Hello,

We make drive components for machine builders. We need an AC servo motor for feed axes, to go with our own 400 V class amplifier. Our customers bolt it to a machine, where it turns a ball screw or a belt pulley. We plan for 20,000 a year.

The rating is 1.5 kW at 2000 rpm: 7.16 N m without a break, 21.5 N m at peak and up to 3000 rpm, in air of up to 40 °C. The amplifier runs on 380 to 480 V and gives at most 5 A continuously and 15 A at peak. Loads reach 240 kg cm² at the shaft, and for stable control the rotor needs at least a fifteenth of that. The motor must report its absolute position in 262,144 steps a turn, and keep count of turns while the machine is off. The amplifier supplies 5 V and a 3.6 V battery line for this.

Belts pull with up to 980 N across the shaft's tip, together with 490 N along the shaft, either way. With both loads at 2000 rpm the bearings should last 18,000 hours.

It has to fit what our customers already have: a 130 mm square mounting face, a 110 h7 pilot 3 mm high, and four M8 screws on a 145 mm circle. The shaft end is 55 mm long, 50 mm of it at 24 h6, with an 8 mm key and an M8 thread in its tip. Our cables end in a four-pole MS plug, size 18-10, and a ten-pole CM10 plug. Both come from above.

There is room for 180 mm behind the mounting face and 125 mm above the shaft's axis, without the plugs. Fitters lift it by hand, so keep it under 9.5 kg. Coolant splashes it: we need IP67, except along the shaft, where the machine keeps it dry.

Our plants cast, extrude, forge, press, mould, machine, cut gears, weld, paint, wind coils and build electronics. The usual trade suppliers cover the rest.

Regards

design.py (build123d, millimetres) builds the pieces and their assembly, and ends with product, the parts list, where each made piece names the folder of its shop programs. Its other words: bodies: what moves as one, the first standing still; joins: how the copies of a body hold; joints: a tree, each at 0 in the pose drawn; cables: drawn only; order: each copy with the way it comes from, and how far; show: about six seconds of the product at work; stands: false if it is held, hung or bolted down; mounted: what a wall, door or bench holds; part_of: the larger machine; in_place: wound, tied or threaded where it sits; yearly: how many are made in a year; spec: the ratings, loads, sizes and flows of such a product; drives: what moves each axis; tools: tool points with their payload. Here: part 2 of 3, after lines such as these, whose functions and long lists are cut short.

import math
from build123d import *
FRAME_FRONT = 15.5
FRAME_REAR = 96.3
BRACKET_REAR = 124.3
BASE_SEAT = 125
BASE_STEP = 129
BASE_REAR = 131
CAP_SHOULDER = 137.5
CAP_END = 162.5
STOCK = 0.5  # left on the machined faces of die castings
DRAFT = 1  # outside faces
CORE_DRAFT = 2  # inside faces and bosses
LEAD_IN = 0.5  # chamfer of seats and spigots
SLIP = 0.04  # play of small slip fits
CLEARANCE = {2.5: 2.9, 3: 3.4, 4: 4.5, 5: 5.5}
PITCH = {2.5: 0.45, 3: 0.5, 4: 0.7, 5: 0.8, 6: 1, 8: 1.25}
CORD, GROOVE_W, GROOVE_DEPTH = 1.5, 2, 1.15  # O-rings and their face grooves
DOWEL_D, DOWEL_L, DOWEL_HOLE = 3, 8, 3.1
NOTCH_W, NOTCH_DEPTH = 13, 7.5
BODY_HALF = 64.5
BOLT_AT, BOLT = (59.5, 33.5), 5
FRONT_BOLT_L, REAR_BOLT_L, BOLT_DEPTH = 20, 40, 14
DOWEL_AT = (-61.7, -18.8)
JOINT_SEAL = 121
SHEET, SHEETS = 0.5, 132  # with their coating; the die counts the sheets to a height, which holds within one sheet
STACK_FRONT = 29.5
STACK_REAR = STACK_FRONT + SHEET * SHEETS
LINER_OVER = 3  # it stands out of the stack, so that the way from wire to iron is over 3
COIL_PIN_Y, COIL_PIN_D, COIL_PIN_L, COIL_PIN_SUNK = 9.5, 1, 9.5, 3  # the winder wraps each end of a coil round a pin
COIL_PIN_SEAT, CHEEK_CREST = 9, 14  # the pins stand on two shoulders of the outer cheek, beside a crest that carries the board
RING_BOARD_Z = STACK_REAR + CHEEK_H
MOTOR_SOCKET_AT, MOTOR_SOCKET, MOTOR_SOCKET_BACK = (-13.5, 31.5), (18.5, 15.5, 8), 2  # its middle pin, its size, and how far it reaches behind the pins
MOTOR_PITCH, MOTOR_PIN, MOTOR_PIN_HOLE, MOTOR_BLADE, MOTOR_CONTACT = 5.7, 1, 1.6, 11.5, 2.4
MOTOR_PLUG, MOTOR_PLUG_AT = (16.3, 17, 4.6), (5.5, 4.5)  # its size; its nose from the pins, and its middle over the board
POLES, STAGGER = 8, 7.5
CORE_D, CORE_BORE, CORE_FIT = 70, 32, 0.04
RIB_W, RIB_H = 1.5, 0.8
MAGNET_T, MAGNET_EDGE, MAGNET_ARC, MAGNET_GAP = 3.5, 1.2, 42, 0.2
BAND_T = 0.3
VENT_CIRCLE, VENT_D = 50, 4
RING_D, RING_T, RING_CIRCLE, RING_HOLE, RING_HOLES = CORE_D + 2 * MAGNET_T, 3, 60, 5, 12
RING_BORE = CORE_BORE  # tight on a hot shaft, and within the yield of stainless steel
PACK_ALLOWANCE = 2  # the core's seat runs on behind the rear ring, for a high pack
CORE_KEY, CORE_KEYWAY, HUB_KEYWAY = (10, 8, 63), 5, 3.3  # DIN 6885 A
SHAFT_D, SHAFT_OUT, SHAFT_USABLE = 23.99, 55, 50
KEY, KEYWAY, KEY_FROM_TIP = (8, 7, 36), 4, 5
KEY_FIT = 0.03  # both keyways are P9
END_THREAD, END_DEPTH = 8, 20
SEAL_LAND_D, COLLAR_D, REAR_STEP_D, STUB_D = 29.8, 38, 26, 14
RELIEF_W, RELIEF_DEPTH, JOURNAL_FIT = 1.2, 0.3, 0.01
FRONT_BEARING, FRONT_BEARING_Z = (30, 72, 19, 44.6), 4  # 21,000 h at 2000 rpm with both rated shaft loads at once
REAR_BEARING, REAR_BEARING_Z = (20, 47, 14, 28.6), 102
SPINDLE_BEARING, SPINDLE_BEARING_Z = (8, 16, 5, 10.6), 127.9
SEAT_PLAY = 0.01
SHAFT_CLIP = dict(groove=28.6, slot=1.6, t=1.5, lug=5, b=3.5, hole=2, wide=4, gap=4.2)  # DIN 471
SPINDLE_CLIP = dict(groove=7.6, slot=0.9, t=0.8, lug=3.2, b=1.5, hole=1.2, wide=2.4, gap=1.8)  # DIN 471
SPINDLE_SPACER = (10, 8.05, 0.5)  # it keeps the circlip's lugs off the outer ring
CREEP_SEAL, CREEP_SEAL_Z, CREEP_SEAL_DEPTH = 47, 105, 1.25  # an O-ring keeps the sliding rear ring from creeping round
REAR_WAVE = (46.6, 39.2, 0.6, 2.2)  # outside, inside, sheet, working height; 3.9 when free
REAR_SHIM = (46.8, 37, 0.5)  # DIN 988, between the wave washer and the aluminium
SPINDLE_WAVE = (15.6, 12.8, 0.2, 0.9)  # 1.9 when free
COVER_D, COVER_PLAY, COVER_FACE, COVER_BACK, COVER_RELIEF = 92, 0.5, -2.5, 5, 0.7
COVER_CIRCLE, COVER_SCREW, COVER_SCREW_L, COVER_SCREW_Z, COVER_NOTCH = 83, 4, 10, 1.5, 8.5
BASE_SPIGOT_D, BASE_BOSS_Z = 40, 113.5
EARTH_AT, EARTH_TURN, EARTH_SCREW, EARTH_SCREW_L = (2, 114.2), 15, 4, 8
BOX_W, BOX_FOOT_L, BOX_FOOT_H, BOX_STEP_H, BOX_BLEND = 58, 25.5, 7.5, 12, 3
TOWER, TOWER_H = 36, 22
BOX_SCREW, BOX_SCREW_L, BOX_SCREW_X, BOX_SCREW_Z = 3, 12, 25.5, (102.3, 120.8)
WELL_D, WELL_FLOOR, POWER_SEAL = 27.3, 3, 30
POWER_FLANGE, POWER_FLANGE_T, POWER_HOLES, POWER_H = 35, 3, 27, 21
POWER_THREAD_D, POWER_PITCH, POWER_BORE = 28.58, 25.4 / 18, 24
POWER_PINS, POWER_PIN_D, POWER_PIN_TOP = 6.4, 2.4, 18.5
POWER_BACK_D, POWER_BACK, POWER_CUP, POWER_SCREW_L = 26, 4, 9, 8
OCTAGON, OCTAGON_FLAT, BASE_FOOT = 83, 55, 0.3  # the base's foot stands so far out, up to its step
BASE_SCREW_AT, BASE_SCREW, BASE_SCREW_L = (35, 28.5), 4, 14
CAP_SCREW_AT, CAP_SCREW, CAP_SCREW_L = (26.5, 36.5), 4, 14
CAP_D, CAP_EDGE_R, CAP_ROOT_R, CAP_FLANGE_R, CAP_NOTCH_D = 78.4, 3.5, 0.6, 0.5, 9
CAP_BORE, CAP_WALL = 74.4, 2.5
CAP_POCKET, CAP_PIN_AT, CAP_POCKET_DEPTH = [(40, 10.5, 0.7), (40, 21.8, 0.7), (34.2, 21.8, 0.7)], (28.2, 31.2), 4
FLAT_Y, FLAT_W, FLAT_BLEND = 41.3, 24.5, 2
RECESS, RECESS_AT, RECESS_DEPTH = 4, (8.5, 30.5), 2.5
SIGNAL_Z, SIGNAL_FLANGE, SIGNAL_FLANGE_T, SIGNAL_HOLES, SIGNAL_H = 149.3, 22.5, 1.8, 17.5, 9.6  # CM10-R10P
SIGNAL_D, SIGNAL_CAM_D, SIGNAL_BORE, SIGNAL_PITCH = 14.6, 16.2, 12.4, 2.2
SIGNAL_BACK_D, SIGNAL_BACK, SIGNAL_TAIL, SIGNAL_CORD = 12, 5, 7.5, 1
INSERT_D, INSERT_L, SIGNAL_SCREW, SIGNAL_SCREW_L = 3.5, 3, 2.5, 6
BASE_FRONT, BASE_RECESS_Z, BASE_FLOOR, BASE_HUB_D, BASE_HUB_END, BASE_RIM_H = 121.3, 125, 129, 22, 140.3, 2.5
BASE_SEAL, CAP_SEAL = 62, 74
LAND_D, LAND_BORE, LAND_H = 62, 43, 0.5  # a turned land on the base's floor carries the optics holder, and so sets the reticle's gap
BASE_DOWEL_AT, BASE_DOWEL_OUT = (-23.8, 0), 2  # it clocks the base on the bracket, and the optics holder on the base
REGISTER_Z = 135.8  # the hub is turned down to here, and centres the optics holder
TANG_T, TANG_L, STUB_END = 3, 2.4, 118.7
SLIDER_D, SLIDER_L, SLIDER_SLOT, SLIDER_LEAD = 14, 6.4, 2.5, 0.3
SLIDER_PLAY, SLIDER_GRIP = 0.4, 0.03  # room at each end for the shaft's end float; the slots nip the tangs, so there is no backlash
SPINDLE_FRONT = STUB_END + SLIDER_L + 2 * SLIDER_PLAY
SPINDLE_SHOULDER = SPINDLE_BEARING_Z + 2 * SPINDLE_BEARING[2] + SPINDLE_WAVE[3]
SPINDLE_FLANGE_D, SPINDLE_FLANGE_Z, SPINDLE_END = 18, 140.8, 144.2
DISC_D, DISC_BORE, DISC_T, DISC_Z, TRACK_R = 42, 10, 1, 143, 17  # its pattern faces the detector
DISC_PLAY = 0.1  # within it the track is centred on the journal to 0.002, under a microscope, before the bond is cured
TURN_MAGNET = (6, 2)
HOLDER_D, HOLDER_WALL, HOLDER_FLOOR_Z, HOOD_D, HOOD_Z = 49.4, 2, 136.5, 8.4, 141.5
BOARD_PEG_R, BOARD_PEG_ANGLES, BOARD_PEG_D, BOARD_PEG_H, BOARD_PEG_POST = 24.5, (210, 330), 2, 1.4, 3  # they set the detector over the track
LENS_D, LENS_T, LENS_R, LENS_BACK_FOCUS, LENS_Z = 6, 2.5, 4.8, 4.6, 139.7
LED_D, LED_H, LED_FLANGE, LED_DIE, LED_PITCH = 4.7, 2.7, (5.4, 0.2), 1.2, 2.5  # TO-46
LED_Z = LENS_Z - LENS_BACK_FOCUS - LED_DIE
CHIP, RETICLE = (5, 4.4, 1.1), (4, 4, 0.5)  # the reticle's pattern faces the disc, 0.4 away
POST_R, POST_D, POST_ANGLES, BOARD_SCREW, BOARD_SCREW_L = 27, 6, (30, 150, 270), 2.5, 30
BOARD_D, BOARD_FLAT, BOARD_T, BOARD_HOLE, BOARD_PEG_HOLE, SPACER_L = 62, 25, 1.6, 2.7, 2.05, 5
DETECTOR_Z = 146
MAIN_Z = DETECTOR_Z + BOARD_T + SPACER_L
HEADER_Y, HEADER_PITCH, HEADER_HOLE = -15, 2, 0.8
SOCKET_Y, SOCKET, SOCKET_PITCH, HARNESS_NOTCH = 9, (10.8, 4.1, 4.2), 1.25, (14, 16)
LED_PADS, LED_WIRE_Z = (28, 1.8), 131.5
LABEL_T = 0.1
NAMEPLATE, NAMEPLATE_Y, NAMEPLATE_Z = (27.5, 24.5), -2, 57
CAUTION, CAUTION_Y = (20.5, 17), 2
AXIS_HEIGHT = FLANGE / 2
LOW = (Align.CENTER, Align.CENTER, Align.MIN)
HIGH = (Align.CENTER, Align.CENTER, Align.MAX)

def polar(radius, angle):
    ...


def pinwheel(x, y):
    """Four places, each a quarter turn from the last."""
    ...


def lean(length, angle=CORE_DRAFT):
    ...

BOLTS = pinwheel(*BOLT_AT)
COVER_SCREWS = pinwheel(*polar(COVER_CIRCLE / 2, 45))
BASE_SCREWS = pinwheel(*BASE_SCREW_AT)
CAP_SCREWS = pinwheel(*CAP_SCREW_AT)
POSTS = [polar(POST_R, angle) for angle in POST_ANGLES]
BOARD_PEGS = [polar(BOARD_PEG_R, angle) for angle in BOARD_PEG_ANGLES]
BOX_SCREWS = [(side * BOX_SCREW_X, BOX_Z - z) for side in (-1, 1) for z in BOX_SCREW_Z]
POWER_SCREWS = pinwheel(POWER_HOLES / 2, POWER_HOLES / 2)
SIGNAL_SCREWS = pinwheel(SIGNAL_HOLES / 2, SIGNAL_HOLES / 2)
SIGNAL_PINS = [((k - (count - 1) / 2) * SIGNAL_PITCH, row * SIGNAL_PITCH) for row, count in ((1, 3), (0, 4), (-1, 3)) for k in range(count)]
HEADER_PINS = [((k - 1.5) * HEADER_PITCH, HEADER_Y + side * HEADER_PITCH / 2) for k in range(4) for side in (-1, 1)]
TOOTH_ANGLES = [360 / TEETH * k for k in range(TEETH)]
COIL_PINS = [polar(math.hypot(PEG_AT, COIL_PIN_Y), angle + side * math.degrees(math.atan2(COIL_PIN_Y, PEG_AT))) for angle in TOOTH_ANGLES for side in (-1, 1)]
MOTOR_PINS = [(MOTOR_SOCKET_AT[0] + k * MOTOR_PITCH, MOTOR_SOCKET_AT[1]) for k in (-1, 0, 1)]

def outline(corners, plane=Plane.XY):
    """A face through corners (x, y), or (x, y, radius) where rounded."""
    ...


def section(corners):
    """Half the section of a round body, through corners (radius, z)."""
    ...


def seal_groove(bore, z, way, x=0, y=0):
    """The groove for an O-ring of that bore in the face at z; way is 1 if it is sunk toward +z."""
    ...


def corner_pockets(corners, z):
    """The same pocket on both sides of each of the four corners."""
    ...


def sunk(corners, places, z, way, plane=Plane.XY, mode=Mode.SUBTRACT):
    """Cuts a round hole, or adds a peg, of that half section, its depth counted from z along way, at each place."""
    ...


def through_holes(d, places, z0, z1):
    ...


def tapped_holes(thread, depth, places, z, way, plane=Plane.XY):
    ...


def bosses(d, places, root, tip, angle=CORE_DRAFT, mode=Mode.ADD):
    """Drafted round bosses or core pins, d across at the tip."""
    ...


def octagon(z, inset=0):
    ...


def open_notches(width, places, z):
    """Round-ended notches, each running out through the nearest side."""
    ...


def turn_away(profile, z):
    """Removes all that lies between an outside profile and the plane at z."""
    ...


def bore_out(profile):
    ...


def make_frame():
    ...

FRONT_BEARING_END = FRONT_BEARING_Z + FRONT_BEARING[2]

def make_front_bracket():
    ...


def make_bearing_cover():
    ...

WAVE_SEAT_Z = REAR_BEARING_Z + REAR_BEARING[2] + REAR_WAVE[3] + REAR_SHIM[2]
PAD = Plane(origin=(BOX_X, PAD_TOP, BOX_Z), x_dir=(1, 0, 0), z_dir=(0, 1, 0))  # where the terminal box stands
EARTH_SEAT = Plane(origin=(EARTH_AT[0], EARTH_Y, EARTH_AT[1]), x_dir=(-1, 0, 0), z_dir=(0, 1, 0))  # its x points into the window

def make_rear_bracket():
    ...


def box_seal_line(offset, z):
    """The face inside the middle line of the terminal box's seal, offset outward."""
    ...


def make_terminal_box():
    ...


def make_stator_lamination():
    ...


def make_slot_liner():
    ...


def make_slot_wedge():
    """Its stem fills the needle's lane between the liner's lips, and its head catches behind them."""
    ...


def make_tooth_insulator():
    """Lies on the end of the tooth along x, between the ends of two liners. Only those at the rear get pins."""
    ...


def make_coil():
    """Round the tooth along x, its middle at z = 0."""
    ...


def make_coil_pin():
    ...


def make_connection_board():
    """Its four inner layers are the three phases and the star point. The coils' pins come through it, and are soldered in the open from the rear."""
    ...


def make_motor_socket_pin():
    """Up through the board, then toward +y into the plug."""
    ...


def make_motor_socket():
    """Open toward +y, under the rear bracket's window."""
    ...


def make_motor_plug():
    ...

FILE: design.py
def make_motor_plug_contact():
    (_, length, _), (nose, middle) = MOTOR_PLUG, MOTOR_PLUG_AT
    with BuildPart() as contact:  # its spring and its crimp as one square tube
        with BuildSketch(Plane((0, nose + length, middle), x_dir=(1, 0, 0), z_dir=(0, -1, 0))):
            Rectangle(MOTOR_CONTACT, MOTOR_CONTACT)
            Rectangle(MOTOR_PIN, MOTOR_PIN, mode=Mode.SUBTRACT)
        extrude(amount=length - 1)
    return contact.part


# Rotor

COLLAR_REAR = STACK_FRONT - RING_T
CORE_SEAT_REAR = STACK_REAR + RING_T + PACK_ALLOWANCE
KEY_Z = KEY_FROM_TIP + KEY[2] / 2 - SHAFT_OUT
STACK_MIDDLE = (STACK_FRONT + STACK_REAR) / 2
# diameter, from, to of the ground seats: shaft end, front journal, core seat, rear journal
SHAFT_SEATS = [(SHAFT_D, -SHAFT_OUT, SHAFT_USABLE - SHAFT_OUT), (FRONT_BEARING[0] + JOURNAL_FIT, FRONT_BEARING_Z, FRONT_BEARING_END),
               (CORE_BORE + CORE_FIT, COLLAR_REAR, CORE_SEAT_REAR), (REAR_BEARING[0] + JOURNAL_FIT, REAR_BEARING_Z, REAR_BEARING_Z + REAR_BEARING[2])]
# root diameter, from, to: a grinding relief at each seat's shoulder, and the circlip's groove
SHAFT_GROOVES = [*((d - 2 * RELIEF_DEPTH, z1 - RELIEF_W, z1) for d, _, z1 in SHAFT_SEATS[:2]), *((d - 2 * RELIEF_DEPTH, z0, z0 + RELIEF_W) for d, z0, _ in SHAFT_SEATS[2:]),
                 (SHAFT_CLIP["groove"], FRONT_BEARING_Z - SHAFT_CLIP["slot"], FRONT_BEARING_Z)]


def shaft_profile(stock=0):
    """From the tip to the coupling end, with that much left on the ground seats."""
    (end, tip, step), (front, front_0, front_1), (seat, seat_0, seat_1), (rear, rear_0, rear_1) = [(d / 2 + stock, z0, z1) for d, z0, z1 in SHAFT_SEATS]
    land, collar, shoulder, stub, tail, c = SEAL_LAND_D / 2, COLLAR_D / 2, REAR_STEP_D / 2, STUB_D / 2, STUB_END + TANG_L, LEAD_IN
    return [(end - 1 - stock, tip), (end, tip + 1 + stock), (end, step), (land - c, step), (land, step + c), (land, front_0 - 1.4), (front, front_0 - 0.4), (front, front_1),
            (collar - c, front_1), (collar, front_1 + c), (collar, seat_0 - c), (collar - c, seat_0), (seat, seat_0), (seat, seat_1 - c - stock), (seat - c - stock, seat_1),
            (shoulder, seat_1), (shoulder, rear_0 - c), (shoulder - c, rear_0), (rear, rear_0), (rear, rear_1 - c - stock), (rear - c - stock, rear_1), (stub, rear_1), (stub, tail - c), (stub - c, tail)]


def grooves_round(grooves):
    for d, z0, z1 in grooves:
        revolve(section([(d / 2, z0), (d, z0), (d, z1), (d / 2, z1)]), Axis.Z, mode=Mode.SUBTRACT)


def make_shaft():
    with BuildPart() as shaft:
        revolve(section([(0, -SHAFT_OUT), *shaft_profile(), (0, STUB_END + TANG_L)]), Axis.Z)
        grooves_round(SHAFT_GROOVES)
        tapped_holes(END_THREAD, END_DEPTH, [(0, 0)], -SHAFT_OUT, 1)
        for (width, _, length), floor, z in ((KEY, SHAFT_D / 2 - KEYWAY, KEY_Z), (CORE_KEY, CORE_BORE / 2 - CORE_KEYWAY, STACK_MIDDLE)):
            with BuildSketch(Plane((0, floor, z), x_dir=(0, 0, 1), z_dir=(0, 1, 0))):
                SlotOverall(length, width - KEY_FIT)
            extrude(amount=width, mode=Mode.SUBTRACT)
        with Locations(Pos(Z=STUB_END)), GridLocations(0, STUB_D + TANG_T, 1, 2):
            Box(2 * STUB_D, STUB_D, TANG_L, align=LOW, mode=Mode.SUBTRACT)
    return shaft.part


def rotor_rim():
    """The core's rim, with a rib between each two magnets. The poles lie half the stagger off the keyway."""
    with BuildSketch() as rim:
        Circle(CORE_D / 2)
        with PolarLocations(CORE_D / 2, POLES, 180 / POLES + STAGGER / 2):
            RectangleRounded(2 * RIB_H, RIB_W, 0.3)
    return rim.sketch


def rotor_bore():
    with BuildSketch() as bore:
        Circle(CORE_BORE / 2)
        with Locations((0, CORE_BORE / 2)):
            RectangleRounded(CORE_KEY[0] + SLIP, 2 * HUB_KEYWAY, 0.3)
    return bore.sketch


VENTS = pinwheel(*polar(VENT_CIRCLE / 2, 45))
BALANCE_HOLES = [polar(RING_CIRCLE / 2, 360 / RING_HOLES * k) for k in range(RING_HOLES)]


def make_rotor_lamination():
    with BuildPart() as lamination:  # without the dimples that interlock a pack
        extrude(rotor_rim(), amount=SHEET)
        extrude(rotor_bore(), amount=SHEET, mode=Mode.SUBTRACT)
        through_holes(VENT_D, VENTS, 0, SHEET)
    return lamination.part


RING_BORE_PROFILE = [(RING_BORE / 2 + 0.3, RING_T), (RING_BORE / 2, RING_T - 0.3), (RING_BORE / 2, -1)]


def make_balance_ring():
    with BuildPart() as ring:
        Cylinder(RING_D / 2, RING_T, align=LOW)
        bore_out(RING_BORE_PROFILE)
        through_holes(RING_HOLE, BALANCE_HOLES, 0, RING_T)
    return ring.part


MAGNET_L = SHEET * SHEETS / 2 - MAGNET_GAP
MAGNET_ANGLES = [360 / POLES * k + side * STAGGER / 2 for side in (1, -1) for k in range(POLES)]


def make_magnet():
    r, half = CORE_D / 2, MAGNET_ARC / 2
    with BuildPart() as magnet:
        with BuildSketch():
            with BuildLine():
                ThreePointArc(polar(r, -half), (r, 0), polar(r, half))
                Line(polar(r, half), polar(r + MAGNET_EDGE, half))
                ThreePointArc(polar(r + MAGNET_EDGE, half), (r + MAGNET_T, 0), polar(r + MAGNET_EDGE, -half))
                Line(polar(r + MAGNET_EDGE, -half), polar(r, -half))
            make_face()
        extrude(amount=MAGNET_L)
    return magnet.part


def tube(outside, bore, length):
    with BuildPart() as sleeve:
        Cylinder(outside / 2, length, align=LOW)
        Cylinder(bore / 2, length, align=LOW, mode=Mode.SUBTRACT)
    return sleeve.part


def make_rotor_band():
    """Over the magnets and both balance rings."""
    return tube(RING_D + 2 * BAND_T, RING_D, SHEET * SHEETS + 2 * RING_T)


# Encoder

BASE_RIM_D = CAP_BORE - 0.3


def cast_encoder_base():
    face, back, top, floor = BASE_SEAT - STOCK, BASE_REAR + STOCK, BASE_REAR + BASE_RIM_H, BASE_FLOOR - LAND_H
    spigot, rim, hub, bore = BASE_SPIGOT_D / 2 + STOCK, BASE_RIM_D / 2, BASE_HUB_D / 2 + STOCK, SPINDLE_BEARING[1] / 2 - STOCK
    with BuildPart() as casting:
        extrude(octagon(face, -BASE_FOOT), amount=BASE_STEP - face, taper=DRAFT)
        extrude(octagon(BASE_STEP, 0.1), amount=back - BASE_STEP, taper=DRAFT)
        bosses(2 * spigot - 0.2, [(0, 0)], face, BASE_FRONT)
        bosses(2 * rim + 2 * STOCK - 0.2, [(0, 0)], back, top)
        revolve(section([(0, top), (rim - 2.5, top), (rim - 2.7, floor, 1), (0, floor)]), Axis.Z, mode=Mode.SUBTRACT)
        revolve(section([(0, floor - 1), (hub + 2, floor - 1), (hub + 2, floor), (hub + 0.2, floor, 1), (hub - 0.1, BASE_HUB_END), (0, BASE_HUB_END)]), Axis.Z)
        revolve(section([(LAND_BORE / 2 - 1, floor), (LAND_D / 2 + 1, floor), (LAND_D / 2, BASE_FLOOR + STOCK), (LAND_BORE / 2, BASE_FLOOR + STOCK)]), Axis.Z)
        bore_out([(spigot - 4, BASE_FRONT), (spigot - 4.3, BASE_RECESS_Z, 1), (bore + 0.2, BASE_RECESS_Z), (bore - 0.3, SPINDLE_SHOULDER - STOCK), (bore - 1.2, SPINDLE_SHOULDER - STOCK), (bore - 1.3, BASE_HUB_END)])
    return casting.part


BASE_SPIGOT = [((BASE_SPIGOT_D - SLIP) / 2 - LEAD_IN, BASE_FRONT), ((BASE_SPIGOT_D - SLIP) / 2, BASE_FRONT + LEAD_IN), ((BASE_SPIGOT_D - SLIP) / 2, BASE_SEAT), (OCTAGON * 0.62, BASE_SEAT)]
BASE_RIM = [(BASE_RIM_D / 2 - LEAD_IN, BASE_REAR + BASE_RIM_H), (BASE_RIM_D / 2, BASE_REAR + BASE_RIM_H - LEAD_IN), (BASE_RIM_D / 2, BASE_REAR), (OCTAGON * 0.62, BASE_REAR)]
BASE_REGISTER = [((BASE_HUB_D - SLIP) / 2 - LEAD_IN, BASE_HUB_END), ((BASE_HUB_D - SLIP) / 2, BASE_HUB_END - LEAD_IN), ((BASE_HUB_D - SLIP) / 2, REGISTER_Z), (BASE_HUB_D / 2 + 1, REGISTER_Z)]
BASE_LAND = [(LAND_D / 2 + 1.5, BASE_FLOOR + STOCK), (LAND_D / 2 + 1.5, BASE_FLOOR), (LAND_BORE / 2 - 0.7, BASE_FLOOR)]
BASE_BORE = [((SPINDLE_BEARING[1] + 2 * SEAT_PLAY) / 2 + LEAD_IN, BASE_RECESS_Z), ((SPINDLE_BEARING[1] + 2 * SEAT_PLAY) / 2, BASE_RECESS_Z + LEAD_IN), ((SPINDLE_BEARING[1] + 2 * SEAT_PLAY) / 2, SPINDLE_SHOULDER),
             (SPINDLE_BEARING[1] / 2 - 1.3, SPINDLE_SHOULDER), (SPINDLE_BEARING[1] / 2 - 1.3, BASE_HUB_END + 1)]


def make_encoder_base():
    with BuildPart() as base:
        add(cast_encoder_base())
        turn_away(BASE_SPIGOT, BASE_FRONT - 2)
        turn_away(BASE_RIM, BASE_REAR + BASE_RIM_H + 2)
        turn_away(BASE_REGISTER, BASE_HUB_END + 1)
        turn_away(BASE_LAND, BASE_REAR)
        bore_out(BASE_BORE)
        seal_groove(BASE_SEAL, BASE_SEAT, 1)
        through_holes(CLEARANCE[BASE_SCREW], BASE_SCREWS, BASE_SEAT, BASE_REAR)
        through_holes(CAP_SCREW, CAP_SCREWS, BASE_SEAT, BASE_REAR)
        through_holes(BOARD_SCREW, POSTS, BASE_SEAT, BASE_FLOOR)
        through_holes(DOWEL_D, [BASE_DOWEL_AT], BASE_SEAT, BASE_FLOOR)
    return base.part


FLAT = Plane(origin=(0, FLAT_Y, SIGNAL_Z), x_dir=(1, 0, 0), z_dir=(0, 1, 0))  # where the encoder receptacle stands
SIGNAL_SEAL_DEPTH = 0.8 * SIGNAL_CORD


def cap_room():
    """Half the section of the hollow in the cap, with the step in which the O-ring lies round the base's rim."""
    inside, seat = CAP_END - CAP_WALL, BASE_RIM_D / 2 + GROOVE_W
    return [(0, BASE_REAR), (seat + 0.03, BASE_REAR), (seat, BASE_REAR + GROOVE_DEPTH), (CAP_BORE / 2, BASE_REAR + GROOVE_DEPTH), (CAP_BORE / 2 - lean(inside - BASE_REAR, DRAFT), inside, CAP_EDGE_R - 2), (0, inside)]


def cap_pockets():
    with BuildPart() as cores:
        for pocket in corner_pockets(CAP_POCKET, BASE_REAR):
            extrude(pocket, amount=CAP_POCKET_DEPTH, dir=(0, 0, 1), taper=DRAFT)
        bosses(2, pinwheel(*CAP_PIN_AT), BASE_REAR, BASE_REAR + CAP_POCKET_DEPTH, DRAFT)
    return cores.part


def cap_side_holes():
    """What the mould's slide forms: the receptacle's hole with the seat of its O-ring, and the holes for four inserts."""
    r, seat, depth = SIGNAL_BACK_D / 2 + 0.1, SIGNAL_BACK_D / 2 + 1.3 * SIGNAL_CORD, FLAT_Y - CAP_BORE / 2 + 2
    centre = [(0, 0), (seat + 0.05, 0), (seat, SIGNAL_SEAL_DEPTH), (r + 0.1, SIGNAL_SEAL_DEPTH), (r, depth), (0, depth)]
    insert = [(0, 0), (INSERT_D / 2, 0), (INSERT_D / 2 - 0.04, INSERT_L + 0.7), (0, INSERT_L + 0.7)]
    return [(centre, [(0, 0)]), (insert, SIGNAL_SCREWS)]


def cap_cup():
    """With the receptacle's flat blended into it."""
    r, foot = CAP_D / 2, CAP_SHOULDER - 1
    rim = r - lean(CAP_END - CAP_SHOULDER, DRAFT), CAP_END
    with BuildPart() as cup:
        revolve(section([(0, foot), (r + lean(1, DRAFT), foot), (*rim, CAP_EDGE_R), (0, CAP_END)]), Axis.Z)
        for z, half in ((foot, FLAT_W / 2 + lean(CAP_END - foot, DRAFT)), (CAP_END, FLAT_W / 2)):
            with BuildSketch(Plane.XY.offset(z)):
                add(outline([(-half, r - 12), (half, r - 12), (half, FLAT_Y, 0.8), (-half, FLAT_Y, 0.8)]))
        loft(ruled=True)
        fillet(cup.edges(Select.NEW).filter_by_position(Axis.Z, CAP_SHOULDER, CAP_END - 0.01), FLAT_BLEND)
        revolve(section([(r - 1, CAP_SHOULDER), (r + 1, CAP_SHOULDER - 0.5), (r + 1, CAP_SHOULDER), (r, CAP_SHOULDER, CAP_ROOT_R), (r - 0.1, CAP_SHOULDER + 1)]), Axis.Z)
    return cup.part


def make_encoder_cap():
    inside = CAP_END - CAP_WALL
    recesses = [(side * RECESS_AT[0], RECESS_AT[1]) for side in (-1, 1)]
    with BuildPart() as cap:
        extrude(octagon(BASE_REAR, 0.1), amount=CAP_SHOULDER - BASE_REAR, taper=DRAFT)
        fillet(cap.faces().sort_by(Axis.Z)[-1].edges(), CAP_FLANGE_R)
        extrude(open_notches(CAP_NOTCH_D, [(x, y, 45 + 90 * k) for k, (x, y) in enumerate(BASE_SCREWS)], CAP_SHOULDER), amount=BASE_REAR - CAP_SHOULDER, taper=DRAFT, mode=Mode.SUBTRACT)
        add(cap_cup())
        revolve(section(cap_room()), Axis.Z, mode=Mode.SUBTRACT)
        add(cap_pockets(), mode=Mode.SUBTRACT)
        with BuildSketch(Plane.XY.offset(inside + 0.5)):
            with Locations(recesses):
                RectangleRounded(RECESS + 3, RECESS + 3, 1.5)
        extrude(amount=-RECESS_DEPTH, taper=CORE_DRAFT)
        with BuildSketch(Plane.XY.offset(CAP_END)):
            with Locations(recesses):
                RectangleRounded(RECESS, RECESS, 0.4)
        extrude(amount=-RECESS_DEPTH, taper=CORE_DRAFT, mode=Mode.SUBTRACT)
        bosses(CLEARANCE[CAP_SCREW], CAP_SCREWS, BASE_REAR, CAP_SHOULDER, DRAFT, Mode.SUBTRACT)
        for corners, places in cap_side_holes():
            sunk(corners, places, 0, -1, FLAT)
    return cap.part


def make_coupling_slider(stock=0):
    """The middle of an Oldham coupling: a slot along x in front, one along y behind, with that much left on their flanks."""
    r, flank = SLIDER_D / 2, (TANG_T - SLIDER_GRIP) / 2
    half = [(flank + SLIDER_LEAD, 0), (flank - stock, SLIDER_LEAD + stock), (flank - stock, SLIDER_SLOT)]
    with BuildPart() as slider:
        revolve(section([(0, 0), (r - 0.1, 0), (r, SLIDER_L / 2), (r - 0.1, SLIDER_L), (0, SLIDER_L)]), Axis.Z)
        for end, way, turn in ((0, 1, 0), (SLIDER_L, -1, 90)):
            slot = outline([(side * y, end + way * z) for side in (1, -1) for y, z in half[::side]], Plane.YZ)
            extrude(Rot(Z=turn) * slot, amount=SLIDER_D, both=True, mode=Mode.SUBTRACT)
    return slider.part


SPINDLE_CLIP_Z = SPINDLE_BEARING_Z - SPINDLE_SPACER[2]
SPINDLE_GROOVE = (SPINDLE_CLIP["groove"], SPINDLE_CLIP_Z - SPINDLE_CLIP["slot"], SPINDLE_CLIP_Z)


def spindle_profile():
    r, collar, flange, pilot, tip = (SPINDLE_BEARING[0] + SEAT_PLAY / 2) / 2, SPINDLE_BEARING[3] / 2 - 0.1, SPINDLE_FLANGE_D / 2, (DISC_BORE - DISC_PLAY) / 2, SPINDLE_FRONT - TANG_L
    return [(r - 0.3, tip), (r, tip + 0.3), (r, SPINDLE_SHOULDER), (collar, SPINDLE_SHOULDER), (collar, SPINDLE_FLANGE_Z), (flange, SPINDLE_FLANGE_Z),
            (flange, DISC_Z), (pilot, DISC_Z), (pilot, SPINDLE_END - 0.3), (pilot - 0.3, SPINDLE_END)]


def make_encoder_spindle():
    with BuildPart() as spindle:
        revolve(section([(0, SPINDLE_FRONT - TANG_L), *spindle_profile(), (0, SPINDLE_END)]), Axis.Z)
        grooves_round([SPINDLE_GROOVE])
        through_holes(TURN_MAGNET[0] + 0.05, [(0, 0)], SPINDLE_END - TURN_MAGNET[1], SPINDLE_END)
        with Locations(Pos(Z=SPINDLE_FRONT)), GridLocations(SLIDER_D + TANG_T, 0, 2, 1):
            Box(SLIDER_D, SLIDER_D, TANG_L, align=HIGH, mode=Mode.SUBTRACT)
    return spindle.part


def make_spindle_spacer():
    return tube(*SPINDLE_SPACER)


def make_code_disc():
    return tube(DISC_D, DISC_BORE, DISC_T)


def make_turn_magnet():
    with BuildPart() as magnet:
        Cylinder(TURN_MAGNET[0] / 2, TURN_MAGNET[1], align=LOW)
        chamfer(magnet.edges().filter_by(GeomType.CIRCLE), 0.15)
    return magnet.part


def holder_notches():
    """Through the foot of the wall: the way out for the LED's wires, and opposite it the fork for the base's dowel."""
    dowel = (DOWEL_D + SLIP) / 2
    with BuildPart() as notches:
        for way, foot, head, top in ((1, 3.2, 3, LED_WIRE_Z + 2.5), (-1, dowel + 0.03, dowel, BASE_FLOOR + BASE_DOWEL_OUT + 0.3)):
            notch = outline([(-foot, BASE_FLOOR), (foot, BASE_FLOOR), (head, top), (-head, top)], Plane.YZ.offset(way * (HOLDER_D / 2 - HOLDER_WALL - 1)))
            extrude(notch, amount=way * 2 * HOLDER_WALL)
    return notches.part


def make_optics_holder():
    """A ring round the code disc that keeps dust out, holds the LED and its lens under the track, and carries the boards."""
    outer, inner, hole, floor_top = HOLDER_D / 2, HOLDER_D / 2 - HOLDER_WALL, (BASE_HUB_D + SLIP) / 2, HOLDER_FLOOR_Z + HOLDER_WALL
    light, seat = [(TRACK_R, 0)], LED_Z + LED_FLANGE[1]
    with BuildPart() as holder:
        revolve(section([(inner + 0.1, BASE_FLOOR), (outer, BASE_FLOOR), (outer - 0.3, DETECTOR_Z), (inner, DETECTOR_Z), (inner - 0.15, floor_top, 0.8), (hole, floor_top),
                         (hole, HOLDER_FLOOR_Z + 0.4), (hole + 0.4, HOLDER_FLOOR_Z), (inner - 0.05, HOLDER_FLOOR_Z, 0.8)]), Axis.Z)
        bosses(POST_D, POSTS, BASE_FLOOR, DETECTOR_Z, 0.6)
        bosses(CLEARANCE[BOARD_SCREW], POSTS, BASE_FLOOR, DETECTOR_Z, 0.6, Mode.SUBTRACT)
        bosses(BOARD_PEG_POST, BOARD_PEGS, BASE_FLOOR, DETECTOR_Z, 0.6)
        peg = [(0, 0), (BOARD_PEG_D / 2, 0), (BOARD_PEG_D / 2, BOARD_PEG_H - 0.3), (BOARD_PEG_D / 2 - 0.3, BOARD_PEG_H), (0, BOARD_PEG_H)]
        sunk(peg, BOARD_PEGS, DETECTOR_Z, 1, mode=Mode.ADD)
        bosses(HOOD_D, light, floor_top, HOOD_Z)
        bosses(HOOD_D - 1, light, HOLDER_FLOOR_Z, seat)
        bosses(LED_D + 0.02, light, seat, LENS_Z, 0.6, Mode.SUBTRACT)
        bosses(LENS_D + 0.05, light, HOOD_Z, LENS_Z, 0.6, Mode.SUBTRACT)
        add(holder_notches(), mode=Mode.SUBTRACT)
    return holder.part


def make_led():
    flange, foot = LED_FLANGE[0] / 2, LED_FLANGE[1]
    with BuildPart() as led:
        revolve(section([(0, 0), (flange, 0), (flange, foot), (LED_D / 2, foot), (LED_D / 2, LED_H, 0.4), (0, LED_H)]), Axis.Z)
        with GridLocations(LED_PITCH, 0, 2, 1):
            Box(0.5, 0.5, 3, align=HIGH)
    return led.part


def make_lens():
    """Its flat side is toward the LED."""
    with BuildPart() as lens:
        with Locations(Pos(Z=LENS_T - LENS_R)):
            Sphere(LENS_R)
        Cylinder(LENS_D / 2, LENS_T + 1, align=LOW, mode=Mode.INTERSECT)
    return lens.part


def hanging_block(size):
    with BuildPart() as block:
        Box(*size, align=HIGH)
    return block.part


def make_detector_chip():
    return hanging_block(CHIP)  # without its leads


def make_reticle():
    return hanging_block(RETICLE)


def board_outline(notch):
    with BuildSketch() as board:
        Circle(BOARD_D / 2)
        with Locations((0, BOARD_FLAT)):
            Rectangle(BOARD_D, BOARD_D, align=(Align.CENTER, Align.MIN), mode=Mode.SUBTRACT)
        if notch:
            with Locations((0, HARNESS_NOTCH[1])):
                RectangleRounded(HARNESS_NOTCH[0], BOARD_D, 2, align=(Align.CENTER, Align.MIN), mode=Mode.SUBTRACT)
    return board.sketch


def circuit_board(notch, wire_holes):
    with BuildPart() as board:
        extrude(board_outline(notch), amount=BOARD_T)
        through_holes(BOARD_HOLE, POSTS, 0, BOARD_T)
        through_holes(HEADER_HOLE, HEADER_PINS + wire_holes, 0, BOARD_T)
    return board.part


def make_detector_board():
    """Fitted face down, with its chips toward the disc."""
    with BuildPart() as board:
        add(circuit_board(False, [(-LED_PADS[0], side * LED_PADS[1]) for side in (-1, 1)]))
        through_holes(BOARD_PEG_HOLE, BOARD_PEGS, 0, BOARD_T)
    return board.part


def make_main_board():
    return circuit_board(True, [])


HEADER_PIN = 0.5


def make_stacking_header():
    with BuildPart() as header:
        with BuildSketch():
            with Locations((0, HEADER_Y)):
                Rectangle(4 * HEADER_PITCH, 2 * HEADER_PITCH)
            with Locations(HEADER_PINS):
                Rectangle(HEADER_PIN, HEADER_PIN, mode=Mode.SUBTRACT)
        extrude(amount=SPACER_L)
    return header.part


def make_header_pin():
    with BuildPart() as pin:
        with Locations(Pos(Z=SPACER_L / 2)):
            Box(HEADER_PIN, HEADER_PIN, SPACER_L + 2 * BOARD_T + 1.6)
    return pin.part


def make_board_spacer():
    return tube(5, BOARD_HOLE, SPACER_L)


PLUG = (8.6, 5.5, 3)


def make_harness_socket():
    """Open toward +y, with a keyway in its roof."""
    with BuildPart() as socket:
        Box(*SOCKET, align=LOW)
        with Locations((0, PLUG[1] / 2 - 1, SOCKET[2] / 2)):
            Box(PLUG[0] + 0.1, PLUG[1], PLUG[2] + 0.1, mode=Mode.SUBTRACT)
            with Locations((2, 0, PLUG[2] / 2)):
                Box(1.1, PLUG[1], 2, mode=Mode.SUBTRACT)
    return socket.part


def make_harness_plug():
    with BuildPart() as plug:
        with Locations((0, PLUG[1] / 2 - 1, SOCKET[2] / 2)):
            Box(*PLUG)
            with Locations((2, 0, PLUG[2] / 2)):
                Box(1, PLUG[1], 1)
    return plug.part


# Receptacles, each standing on z = 0 with its key toward +y


def receptacle_flange(size, thickness, radius, hole, places):
    with BuildSketch() as flange:
        RectangleRounded(size, size, radius)
        with Locations(places):
            Circle(hole / 2, mode=Mode.SUBTRACT)
    extrude(flange.sketch, amount=thickness)


POWER_FACE, SIGNAL_FACE = 7, 2.5  # height of the inserts' faces
POWER_CONTACTS = pinwheel(POWER_PINS / 2, POWER_PINS / 2)
POWER_LETTERS = "ADCB"  # of those contacts, to MIL-STD-1651 insert 18-10: on the mating face A to D run clockwise from the key

def make_power_shell():
    crest, root, start = POWER_THREAD_D / 2, POWER_THREAD_D / 2 - 0.75, POWER_FLANGE_T + 2.5
    # the thread is a row of rings
    thread = [(r, start + (k + part) * POWER_PITCH) for k in range(10) for r, part in ((root, 0), (crest, 0.35), (crest, 0.5), (root, 0.85))]
    with BuildPart() as shell:
        receptacle_flange(POWER_FLANGE, POWER_FLANGE_T, 3.5, 3.2, POWER_SCREWS)
        revolve(section([(0, -POWER_BACK), (POWER_BACK_D / 2, -POWER_BACK), (POWER_BACK_D / 2, 1), (root, 1), *thread, (root, POWER_H - 0.4), (root - 0.4, POWER_H), (0, POWER_H)]), Axis.Z)
        through_holes(POWER_BORE, [(0, 0)], -POWER_BACK, POWER_H)
        with Locations((0, POWER_BORE / 2 - 0.3, POWER_FACE)):
            Box(2, 1.6, POWER_H - POWER_FACE - 1, align=LOW)
    return shell.part


def make_power_insert():
    with BuildPart() as insert:
        bosses(POWER_BORE, [(0, 0)], -POWER_BACK, POWER_FACE, 0)
        through_holes(POWER_PIN_D, POWER_CONTACTS, -POWER_BACK, POWER_FACE)
    return insert.part


def make_power_pin():
    r = POWER_PIN_D / 2
    with BuildPart() as pin:
        revolve(section([(0, -POWER_BACK - 2), (r - 0.1, -POWER_BACK - 2), (r - 0.1, -POWER_CUP), (r + 0.4, -POWER_CUP), (r + 0.4, -POWER_BACK), (r, -POWER_BACK), (r, POWER_PIN_TOP, r - 0.1), (0, POWER_PIN_TOP)]), Axis.Z)
    return pin.part


def make_signal_shell():
    with BuildPart() as shell:
        receptacle_flange(SIGNAL_FLANGE, SIGNAL_FLANGE_T, 2.5, BOARD_HOLE, SIGNAL_SCREWS)
        bosses(SIGNAL_CAM_D, [(0, 0)], SIGNAL_FLANGE_T, SIGNAL_H - 0.6, 0)
        for angle in (30, 150, 270):  # the ways of the plug's three latches, each with a ramp
            way = outline([(-1.8, SIGNAL_FLANGE_T + 0.8), (4.5, SIGNAL_FLANGE_T + 0.8), (4.5, SIGNAL_FLANGE_T + 3), (0.5, SIGNAL_FLANGE_T + 3), (4.5, SIGNAL_H), (-1.8, SIGNAL_H)], Plane.YZ)
            extrude(Rot(Z=angle) * way, amount=SIGNAL_CAM_D, mode=Mode.SUBTRACT)
        bosses(SIGNAL_D, [(0, 0)], 0, SIGNAL_H, 0)
        bosses(SIGNAL_BACK_D, [(0, 0)], 0, -SIGNAL_BACK, 0)
        bore_out([(SIGNAL_BORE / 2 - 1, -SIGNAL_BACK), (SIGNAL_BORE / 2 - 1, SIGNAL_FACE), (SIGNAL_BORE / 2, SIGNAL_FACE), (SIGNAL_BORE / 2, SIGNAL_H - 1.5), (SIGNAL_BORE / 2 + 0.4, SIGNAL_H - 1.2), (SIGNAL_BORE / 2 + 0.4, SIGNAL_H)])
        with Locations((0, SIGNAL_BORE / 2 - 0.2, SIGNAL_FACE)):
            Box(1.5, 1.2, SIGNAL_H - SIGNAL_FACE - 2, align=LOW)
    return shell.part


SIGNAL_PIN_D = 0.7


def make_signal_insert():
    with BuildPart() as insert:
        bosses(SIGNAL_BORE - 2, [(0, 0)], -SIGNAL_BACK, SIGNAL_FACE, 0)
        through_holes(SIGNAL_PIN_D, SIGNAL_PINS, -SIGNAL_BACK, SIGNAL_FACE)
    return insert.part


def make_signal_pin():
    with BuildPart() as pin:
        revolve(section([(0, -SIGNAL_TAIL), (SIGNAL_PIN_D / 2, -SIGNAL_TAIL), (SIGNAL_PIN_D / 2, SIGNAL_H - 2.5, 0.3), (0, SIGNAL_H - 2.5)]), Axis.Z)
    return pin.part


# Labels, left blank


def label(size, radius):
    with BuildPart() as film:
        with BuildSketch():
            RectangleRounded(*size, radius)
        extrude(amount=LABEL_T)
    return film.part


def make_nameplate():
    return label(NAMEPLATE, 2)


def make_caution_label():
    return label(CAUTION, 0.6)


# Standard parts

SOCKET_HEAD = {3: (5.5, 2.5), 4: (7, 3), 5: (8.5, 4)}  # ISO 4762: head, key
PAN_HEAD = {2.5: (4.5, 1.7), 4: (7, 2.6)}  # JIS B 1111: diameter, height
SPRING_WASHER = {2.5: (4.8, 0.6), 4: (7, 1), 5: (8.5, 1.3)}
PLAIN_WASHER = {2.5: (5, 0.5), 4: (8, 0.8)}
EARTH_WASHERS = [(8, 0.5), SPRING_WASHER[4]]  # the first is toothed, DIN 6797 A; it is drawn flat


def shank(thread, length, top):
    end = 0.12 * thread
    revolve(section([(0, top - length), (thread / 2 - end, top - length), (thread / 2, top - length + end), (thread / 2, top), (0, top)]), Axis.Z)


def captive_washers(washers):
    """Stacks the washers on z = 0, and gives the height of the stack."""
    z = 0
    for d, t in washers:
        revolve(section([(0, z), (d / 2 - 0.15, z), (d / 2, z + 0.15), (d / 2, z + t - 0.15), (d / 2 - 0.15, z + t), (0, z + t)]), Axis.Z)
        z += t
    return z


def socket_screw(thread, length, washers=()):
    head, key = SOCKET_HEAD[thread]
    with BuildPart() as screw:
        z = captive_washers(washers)
        shank(thread, length, z)
        revolve(section([(0, z), (head / 2, z), (head / 2, z + 0.9 * thread), (head / 2 - 0.1 * thread, z + thread), (0, z + thread)]), Axis.Z)
        with BuildSketch(Plane.XY.offset(z + thread)):
            RegularPolygon(key / 2, 6, major_radius=False)
        extrude(amount=-0.55 * thread, mode=Mode.SUBTRACT)
    return screw.part


def pan_screw(thread, length, washers):
    head, height = PAN_HEAD[thread]
    with BuildPart() as screw:
        z = captive_washers(washers)
        shank(thread, length, z)
        revolve(section([(0, z), (head / 2, z), (head / 2, z + height, 0.6 * height), (0, z + height)]), Axis.Z)
        recess = outline([(-0.55 * thread, z + height), (-0.15 * thread, z + 0.3 * height), (0.15 * thread, z + 0.3 * height), (0.55 * thread, z + height)], Plane.XZ)
        for angle in (0, 90):
            extrude(Rot(Z=angle) * recess, amount=0.11 * thread, both=True, mode=Mode.SUBTRACT)
    return screw.part


def make_dowel():
    with BuildPart() as dowel:
        Cylinder(DOWEL_D / 2, DOWEL_L, align=LOW)
        chamfer(dowel.edges().filter_by(GeomType.CIRCLE), 0.3)
    return dowel.part


def make_rear_shim():
    return tube(*REAR_SHIM)


def ball_track(bearing):
    """Radius of the balls' circle, and of a ball."""
    bore, outside, *_ = bearing
    return (outside + bore) / 4, 0.15 * (outside - bore)


def make_inner_ring(bearing):
    bore, _, width, land = bearing
    track, ball = ball_track(bearing)
    with BuildPart() as ring:
        add(tube(land, bore, width))
        chamfer(ring.edges().filter_by(GeomType.CIRCLE).group_by(SortBy.RADIUS)[0], 0.04 * width + 0.05)
        with Locations(Pos(Z=width / 2)):
            Torus(track, ball + 0.02, mode=Mode.SUBTRACT)
    return ring.part


def make_outer_ring(bearing):
    """The outer ring with its balls and both seals."""
    _, outside, width, land = bearing
    track, ball = ball_track(bearing)
    r, lip, race, c, seal = outside / 2, land / 2 + 0.25, 2 * track - land / 2, 0.04 * width + 0.05, 0.08 * width
    with BuildPart() as ring:
        revolve(section([(lip, 0.3), (race, 0.3), (race, 0), (r - c, 0), (r, c), (r, width - c), (r - c, width), (race, width), (race, width - 0.3), (lip, width - 0.3),
                         (lip, width - 0.3 - seal), (race, width - 0.3 - seal), (race, 0.3 + seal), (lip, 0.3 + seal)]), Axis.Z)
        with Locations(Pos(Z=width / 2)):  # one ring for the row of balls
            Torus(track, ball)
    return ring.part


def make_wave_washer(washer):
    outside, inside, sheet, height = washer
    wave = (height - sheet) / 2
    edge = lambda r: Edge.make_spline([(*polar(r, a), wave + wave * math.cos(math.radians(3 * a))) for a in range(0, 360, 10)], periodic=True)
    with BuildPart() as ring:
        extrude(Face.make_surface_from_curves(edge(inside / 2), edge(outside / 2)), amount=sheet, dir=(0, 0, 1))
    return ring.part


def make_shaft_circlip(groove, slot, t, lug, b, hole, wide, gap):
    inner, across = groove / 2, gap / 2 + wide / 2
    with BuildPart() as ring:
        with BuildSketch() as flat:
            with Locations((0, 0.2 * b)):
                Circle(inner + 0.8 * b)
            with Locations((-across, -0.6 * inner), (across, -0.6 * inner)):
                Rectangle(wide, inner + lug, align=(Align.CENTER, Align.MAX))
            Circle(inner + lug, mode=Mode.INTERSECT)
            Circle(inner, mode=Mode.SUBTRACT)
            Rectangle(gap, inner + 2 * lug, align=(Align.CENTER, Align.MAX), mode=Mode.SUBTRACT)
            fillet(flat.vertices(), 0.15 * b)
            down = math.sqrt((inner + lug - hole) ** 2 - across**2)
            with Locations((-across, -down), (across, -down)):
                Circle(hole / 2, mode=Mode.SUBTRACT)
        extrude(amount=t)
    return ring.part


def make_key(size):
    width, height, length = size
    with BuildPart() as key:
        with BuildSketch():
            SlotOverall(length, width)
        extrude(amount=height)
        chamfer(key.faces().filter_by(Axis.Z).edges(), 0.3)
    return key.part


def make_o_ring(bore, cord=CORD):
    with BuildPart() as ring:
        Torus((bore + cord) / 2, cord / 2)
    return ring.part


def make_box_o_ring():
    """As it lies in its groove."""
    path = box_seal_line(0, 0).face().outer_wire()
    with BuildPart() as ring:
        with BuildSketch(Plane(path @ 0, z_dir=path % 0)):
            Circle(CORD / 2)
        sweep(path=path)
    return ring.part


def make_threaded_insert():
    with BuildPart() as insert:
        Cylinder(INSERT_D / 2, INSERT_L, align=HIGH)
        Cylinder(SIGNAL_SCREW / 2, INSERT_L, align=HIGH, mode=Mode.SUBTRACT)
    return insert.part


LUG_T, LUG_BARREL, LUG_L = 0.75, 3.3, 11


def make_earth_terminal():
    """A bare ring terminal; its wire leaves along +x."""
    with BuildPart() as terminal:
        with BuildSketch():
            Circle(4)
            Rectangle(LUG_L - 4, 0.85 * LUG_BARREL, align=(Align.MIN, Align.CENTER))
            Circle(EARTH_SCREW / 2 + 0.15, mode=Mode.SUBTRACT)
        extrude(amount=LUG_T)
        with BuildSketch(Plane.YZ.offset(LUG_L)):
            with Locations((0, LUG_BARREL / 2)):
                Circle(LUG_BARREL / 2)
                Circle(LUG_BARREL / 2 - LUG_T, mode=Mode.SUBTRACT)
        extrude(amount=-4.8)
    return terminal.part


# Places

MOTOR = Plane(origin=(0, 0, AXIS_HEIGHT), x_dir=(1, 0, 0), z_dir=(0, -1, 0)).location
BOX = MOTOR * PAD.location
POWER = BOX * Pos(Z=TOWER_H)
SIGNAL = MOTOR * FLAT.location
OVER = Rot(180, 0, 0)
EARTH = MOTOR * EARTH_SEAT.location * Rot(Z=EARTH_TURN)
RING_BOARD_TOP = RING_BOARD_Z + BOARD_T
BOARD_TOP = MAIN_Z + BOARD_T


def at(z, x=0, y=0, turn=0):
    return MOTOR * Pos(x, y, z) * Rot(Z=turn)


def in_keyway(floor, z):
    return MOTOR * Plane((0, floor, z), x_dir=(0, 0, 1), z_dir=(0, 1, 0)).location


if __name__ == "__main__":
    stator_lamination, rotor_lamination, liner, insulator, coil = make_stator_lamination(), make_rotor_lamination(), make_slot_liner(), make_tooth_insulator(), make_coil()
    wedge, coil_pin, motor_socket_pin, motor_plug_contact = make_slot_wedge(), make_coil_pin(), make_motor_socket_pin(), make_motor_plug_contact()
    magnet, balance_ring, dowel, joint_seal, spacer = make_magnet(), make_balance_ring(), make_dowel(), make_o_ring(JOINT_SEAL), make_board_spacer()
    power_pin, signal_pin, header_pin, threaded_insert = make_power_pin(), make_signal_pin(), make_header_pin(), make_threaded_insert()
    small_inner, small_outer = make_inner_ring(SPINDLE_BEARING), make_outer_ring(SPINDLE_BEARING)
    front_bolt, rear_bolt, cover_screw = socket_screw(BOLT, FRONT_BOLT_L), socket_screw(BOLT, REAR_BOLT_L, [SPRING_WASHER[BOLT]]), socket_screw(COVER_SCREW, COVER_SCREW_L)
    box_screw, power_screw = socket_screw(BOX_SCREW, BOX_SCREW_L), socket_screw(BOX_SCREW, POWER_SCREW_L)
    base_screw = socket_screw(BASE_SCREW, BASE_SCREW_L, [SPRING_WASHER[BASE_SCREW]])
    cap_screw = pan_screw(CAP_SCREW, CAP_SCREW_L, [PLAIN_WASHER[CAP_SCREW], SPRING_WASHER[CAP_SCREW]])
    signal_screw = pan_screw(SIGNAL_SCREW, SIGNAL_SCREW_L, [PLAIN_WASHER[SIGNAL_SCREW], SPRING_WASHER[SIGNAL_SCREW]])
    board_screw = pan_screw(BOARD_SCREW, BOARD_SCREW_L, [PLAIN_WASHER[BOARD_SCREW], SPRING_WASHER[BOARD_SCREW]])
    small_bearings = (SPINDLE_BEARING_Z, SPINDLE_SHOULDER - SPINDLE_BEARING[2])
    squeezed = GROOVE_DEPTH / 2
    assembly = Compound(children=[
        MOTOR * make_frame(),  # Frame-1
        MOTOR * make_front_bracket(),  # Front bracket-1
        MOTOR * make_bearing_cover(),  # Bearing cover-1
        MOTOR * make_rear_bracket(),  # Rear bracket-1
        *[at(NOTCH_DEPTH, x, y) * OVER * front_bolt for x, y in BOLTS],  # Front bolt
        *[at(BRACKET_REAR, x, y) * rear_bolt for x, y in BOLTS],  # Rear bolt
        *[at(COVER_SCREW_Z, x, y) * OVER * cover_screw for x, y in COVER_SCREWS],  # Cover screw
        at(COVER_BACK + squeezed) * make_o_ring(FRONT_BEARING[1]),  # Cover O-ring-1
        *[at(z, *DOWEL_AT) * dowel for z in (FRAME_FRONT - 3, FRAME_REAR + 3 - DOWEL_L)],  # Bracket dowel
        *[at(z) * joint_seal for z in (FRAME_FRONT - squeezed, FRAME_REAR + squeezed)],  # Bracket O-ring
        *[at(STACK_FRONT + k * SHEET) * stator_lamination for k in range(SHEETS)],  # Stator lamination
        *[at(STACK_FRONT - LINER_OVER, turn=angle) * liner for angle in TOOTH_ANGLES],  # Slot liner
        *[at(z, turn=angle) * side * insulator for z, side in ((STACK_FRONT, OVER), (STACK_REAR, Pos())) for angle in TOOTH_ANGLES],  # Tooth insulator
        *[at(STACK_MIDDLE, turn=angle) * coil for angle in TOOTH_ANGLES],  # Coil
        *[at(STACK_FRONT - LINER_OVER, turn=angle) * wedge for angle in TOOTH_ANGLES],  # Slot wedge
        *[at(STACK_REAR + COIL_PIN_SEAT - COIL_PIN_SUNK, x, y) * coil_pin for x, y in COIL_PINS],  # Coil pin
        at(RING_BOARD_Z) * make_connection_board(),  # Connection board-1
        at(RING_BOARD_TOP, *MOTOR_SOCKET_AT) * make_motor_socket(),  # Motor socket-1
        *[at(RING_BOARD_TOP, x, y) * motor_socket_pin for x, y in MOTOR_PINS],  # Motor socket pin
        at(RING_BOARD_TOP, *MOTOR_SOCKET_AT) * make_motor_plug(),  # Motor plug-1
        *[at(RING_BOARD_TOP, x, y) * motor_plug_contact for x, y in MOTOR_PINS],  # Motor plug contact
        MOTOR * make_shaft(),  # Shaft-1
        in_keyway(SHAFT_D / 2 - KEYWAY, KEY_Z) * make_key(KEY),  # Output key-1
        in_keyway(CORE_BORE / 2 - CORE_KEYWAY, STACK_MIDDLE) * make_key(CORE_KEY),  # Core key-1
        *[at(STACK_FRONT + k * SHEET) * (Pos() if k < SHEETS / 2 else Pos(Z=SHEET) * Rot(Y=180)) * rotor_lamination for k in range(SHEETS)],  # Rotor lamination
        *[at(z) * OVER * balance_ring for z in (STACK_FRONT, STACK_REAR + RING_T)],  # Balance ring
        *[at(STACK_FRONT if k < POLES else STACK_REAR - MAGNET_L, turn=angle) * magnet for k, angle in enumerate(MAGNET_ANGLES)],  # Magnet
        at(COLLAR_REAR) * make_rotor_band(),  # Rotor band-1
        at(FRONT_BEARING_Z) * make_inner_ring(FRONT_BEARING),  # Front bearing inner-1
        at(FRONT_BEARING_Z) * make_outer_ring(FRONT_BEARING),  # Front bearing outer-1
        at(FRONT_BEARING_Z - SHAFT_CLIP["t"]) * make_shaft_circlip(**SHAFT_CLIP),  # Shaft circlip-1
        at(REAR_BEARING_Z) * make_inner_ring(REAR_BEARING),  # Rear bearing inner-1
        at(REAR_BEARING_Z) * make_outer_ring(REAR_BEARING),  # Rear bearing outer-1
        at(REAR_BEARING_Z + REAR_BEARING[2]) * make_wave_washer(REAR_WAVE),  # Rear wave washer-1
        at(WAVE_SEAT_Z - REAR_SHIM[2]) * make_rear_shim(),  # Rear shim-1
        at(CREEP_SEAL_Z) * make_o_ring(CREEP_SEAL),  # Bearing O-ring-1
        EARTH * make_earth_terminal(),  # Earth terminal-1
        EARTH * Pos(Z=LUG_T) * pan_screw(EARTH_SCREW, EARTH_SCREW_L, EARTH_WASHERS),  # Earth screw-1
        BOX * make_terminal_box(),  # Terminal box-1
        BOX * Pos(Z=squeezed) * make_box_o_ring(),  # Box O-ring-1
        *[BOX * Pos(x, y, BOX_FOOT_H) * box_screw for x, y in BOX_SCREWS],  # Box screw
        POWER * Pos(Z=-squeezed) * make_o_ring(POWER_SEAL),  # Power O-ring-1
        POWER * make_power_shell(),  # Power receptacle shell-1
        POWER * make_power_insert(),  # Power receptacle insert-1
        *[POWER * Pos(x, y) * power_pin for x, y in POWER_CONTACTS],  # Power receptacle pin
        *[POWER * Pos(x, y, POWER_FLANGE_T) * power_screw for x, y in POWER_SCREWS],  # Power screw
        at(STUB_END + SLIDER_PLAY) * make_coupling_slider(),  # Coupling slider-1
        MOTOR * make_encoder_base(),  # Encoder base-1
        at(BASE_SEAT + squeezed) * make_o_ring(BASE_SEAL),  # Base O-ring-1
        at(BASE_FLOOR + BASE_DOWEL_OUT - DOWEL_L, *BASE_DOWEL_AT) * dowel,  # Base dowel-1
        *[at(BASE_REAR, x, y) * base_screw for x, y in BASE_SCREWS],  # Base screw
        MOTOR * make_encoder_spindle(),  # Encoder spindle-1
        *[at(z) * small_inner for z in small_bearings],  # Spindle bearing inner
        *[at(z) * small_outer for z in small_bearings],  # Spindle bearing outer
        at(SPINDLE_BEARING_Z + SPINDLE_BEARING[2]) * make_wave_washer(SPINDLE_WAVE),  # Spindle wave washer-1
        at(SPINDLE_CLIP_Z) * make_spindle_spacer(),  # Spindle spacer-1
        at(SPINDLE_CLIP_Z - SPINDLE_CLIP["t"]) * make_shaft_circlip(**SPINDLE_CLIP),  # Spindle circlip-1
        at(DISC_Z) * make_code_disc(),  # Code disc-1
        at(SPINDLE_END - TURN_MAGNET[1]) * make_turn_magnet(),  # Turn magnet-1
        MOTOR * make_optics_holder(),  # Optics holder-1
        at(LED_Z, TRACK_R, turn=90) * make_led(),  # LED-1
        at(LENS_Z, TRACK_R) * make_lens(),  # Lens-1
        at(DETECTOR_Z, TRACK_R) * make_detector_chip(),  # Detector chip-1
        at(DETECTOR_Z - CHIP[2], TRACK_R) * make_reticle(),  # Reticle-1
        at(DETECTOR_Z + BOARD_T) * Rot(Y=180) * make_detector_board(),  # Detector board-1
        at(DETECTOR_Z + BOARD_T) * make_stacking_header(),  # Stacking header-1
        *[at(DETECTOR_Z + BOARD_T, x, y) * header_pin for x, y in HEADER_PINS],  # Header pin
        *[at(DETECTOR_Z + BOARD_T, x, y) * spacer for x, y in POSTS],  # Board spacer
        at(MAIN_Z) * make_main_board(),  # Main board-1
        *[at(BOARD_TOP, x, y) * board_screw for x, y in POSTS],  # Board screw
        at(BOARD_TOP, y=SOCKET_Y) * make_harness_socket(),  # Harness socket-1
        at(BOARD_TOP, y=SOCKET_Y) * make_harness_plug(),  # Harness plug-1
        at(BASE_REAR + squeezed) * make_o_ring(CAP_SEAL),  # Cap O-ring-1
        MOTOR * make_encoder_cap(),  # Encoder cap-1
        *[at(CAP_SHOULDER, x, y, 20) * cap_screw for x, y in CAP_SCREWS],  # Cap screw
        *[SIGNAL * Pos(x, y) * threaded_insert for x, y in SIGNAL_SCREWS],  # Threaded insert
        SIGNAL * Pos(Z=-SIGNAL_SEAL_DEPTH / 2) * make_o_ring(SIGNAL_BACK_D, SIGNAL_CORD),  # Signal O-ring-1
        SIGNAL * make_signal_shell(),  # Encoder receptacle shell-1
        SIGNAL * make_signal_insert(),  # Encoder receptacle insert-1
        *[SIGNAL * Pos(x, y) * signal_pin for x, y in SIGNAL_PINS],  # Encoder receptacle pin
        *[SIGNAL * Pos(x, y, SIGNAL_FLANGE_T) * signal_screw for x, y in SIGNAL_SCREWS],  # Signal screw
        at(NAMEPLATE_Z, BODY_HALF, NAMEPLATE_Y) * Rot(Y=90) * make_nameplate(),  # Nameplate-1
        at(CAP_END, y=CAUTION_Y) * make_caution_label(),  # Caution label-1
    ])


def copies(name, count, first=1):
    return [f"{name}-{k}" for k in range(first, first + count)]


def made(folder, material, finish, **more):
    return {"folder": folder, "material": material, "finish": finish, **more}


def bought(name, material, finish, grams, **more):
    return {"bought": name, "material": material, "finish": finish, "grams": grams, **more}


def screw_set(name, thread, length, washers, finish, grams):
    """A screw with captive washers; its thread starts under them."""
    tip = sum(t for _, t in washers) - length
    return bought(name, "steel", finish, grams, threads=[{"male": True, "d": thread, "pitch": PITCH[thread], "from": [0, 0, 0], "to": [0, 0, tip]}])


def locked_screw(thread, length, finish, grams):
    return screw_set(f"socket cap screw M{thread}x{length} to ISO 4762 with locking patch", thread, length, [], finish, grams)


def ball_bearing(place, number, sizes, *grams):
    name = "sealed deep-groove ball bearing {}, {} x {} x {}".format(number, *sizes)
    return {f"{place} bearing {ring}": bought(name, "bearing steel 100Cr6", "bright steel", g) for ring, g in zip(("inner", "outer"), grams)}


def o_ring(bore, cord=CORD):
    return {"bought": f"ORING {bore}x{cord}", "material": "rubber NBR", "finish": "black rubber"}


def point(x, y, z, frame=MOTOR):
    return [round(v, 3) for v in (frame * Pos(x, y, z)).position]


def wire(d, colour, *stops):
    """A fixed wire through stops (place, direction), both in the motor's frame."""
    return {"d": d, "finish": colour, "through": [["stator", point(*place), [u, -w, v]] for place, (u, v, w) in stops]}


def radial(angle):
    x, y = polar(1, angle)
    return [round(x, 4), 0, round(y, 4)]


def put(names, way, travel):
    return {"put": [names] if isinstance(names, str) else names, "from": way, "travel": travel}


FRONT, REAR, ABOVE = [0, 1, 0], [0, -1, 0], [0, 0, 1]
RIGHT, LEFT, UP, DOWN, REARWARD, FORWARD = (1, 0, 0), (-1, 0, 0), (0, 1, 0), (0, -1, 0), (0, 0, 1), (0, 0, -1)
LEAD_D, LEAD_BEND, LEAD_LOOP_Y, LEAD_PASS = 1.8, 5.7, 63.5, 2.1  # power leads: their bends, the middle of their loops, and how far a loop steps aside
LEAD_SKEWS = (29, 29, 36)  # the loops stand askew in the window, pole by pole
HARNESS_D, HARNESS_BEND, HARNESS_LOOP_Z = 0.8, 2.6, 134.5
PAINT = "#17181a paint"
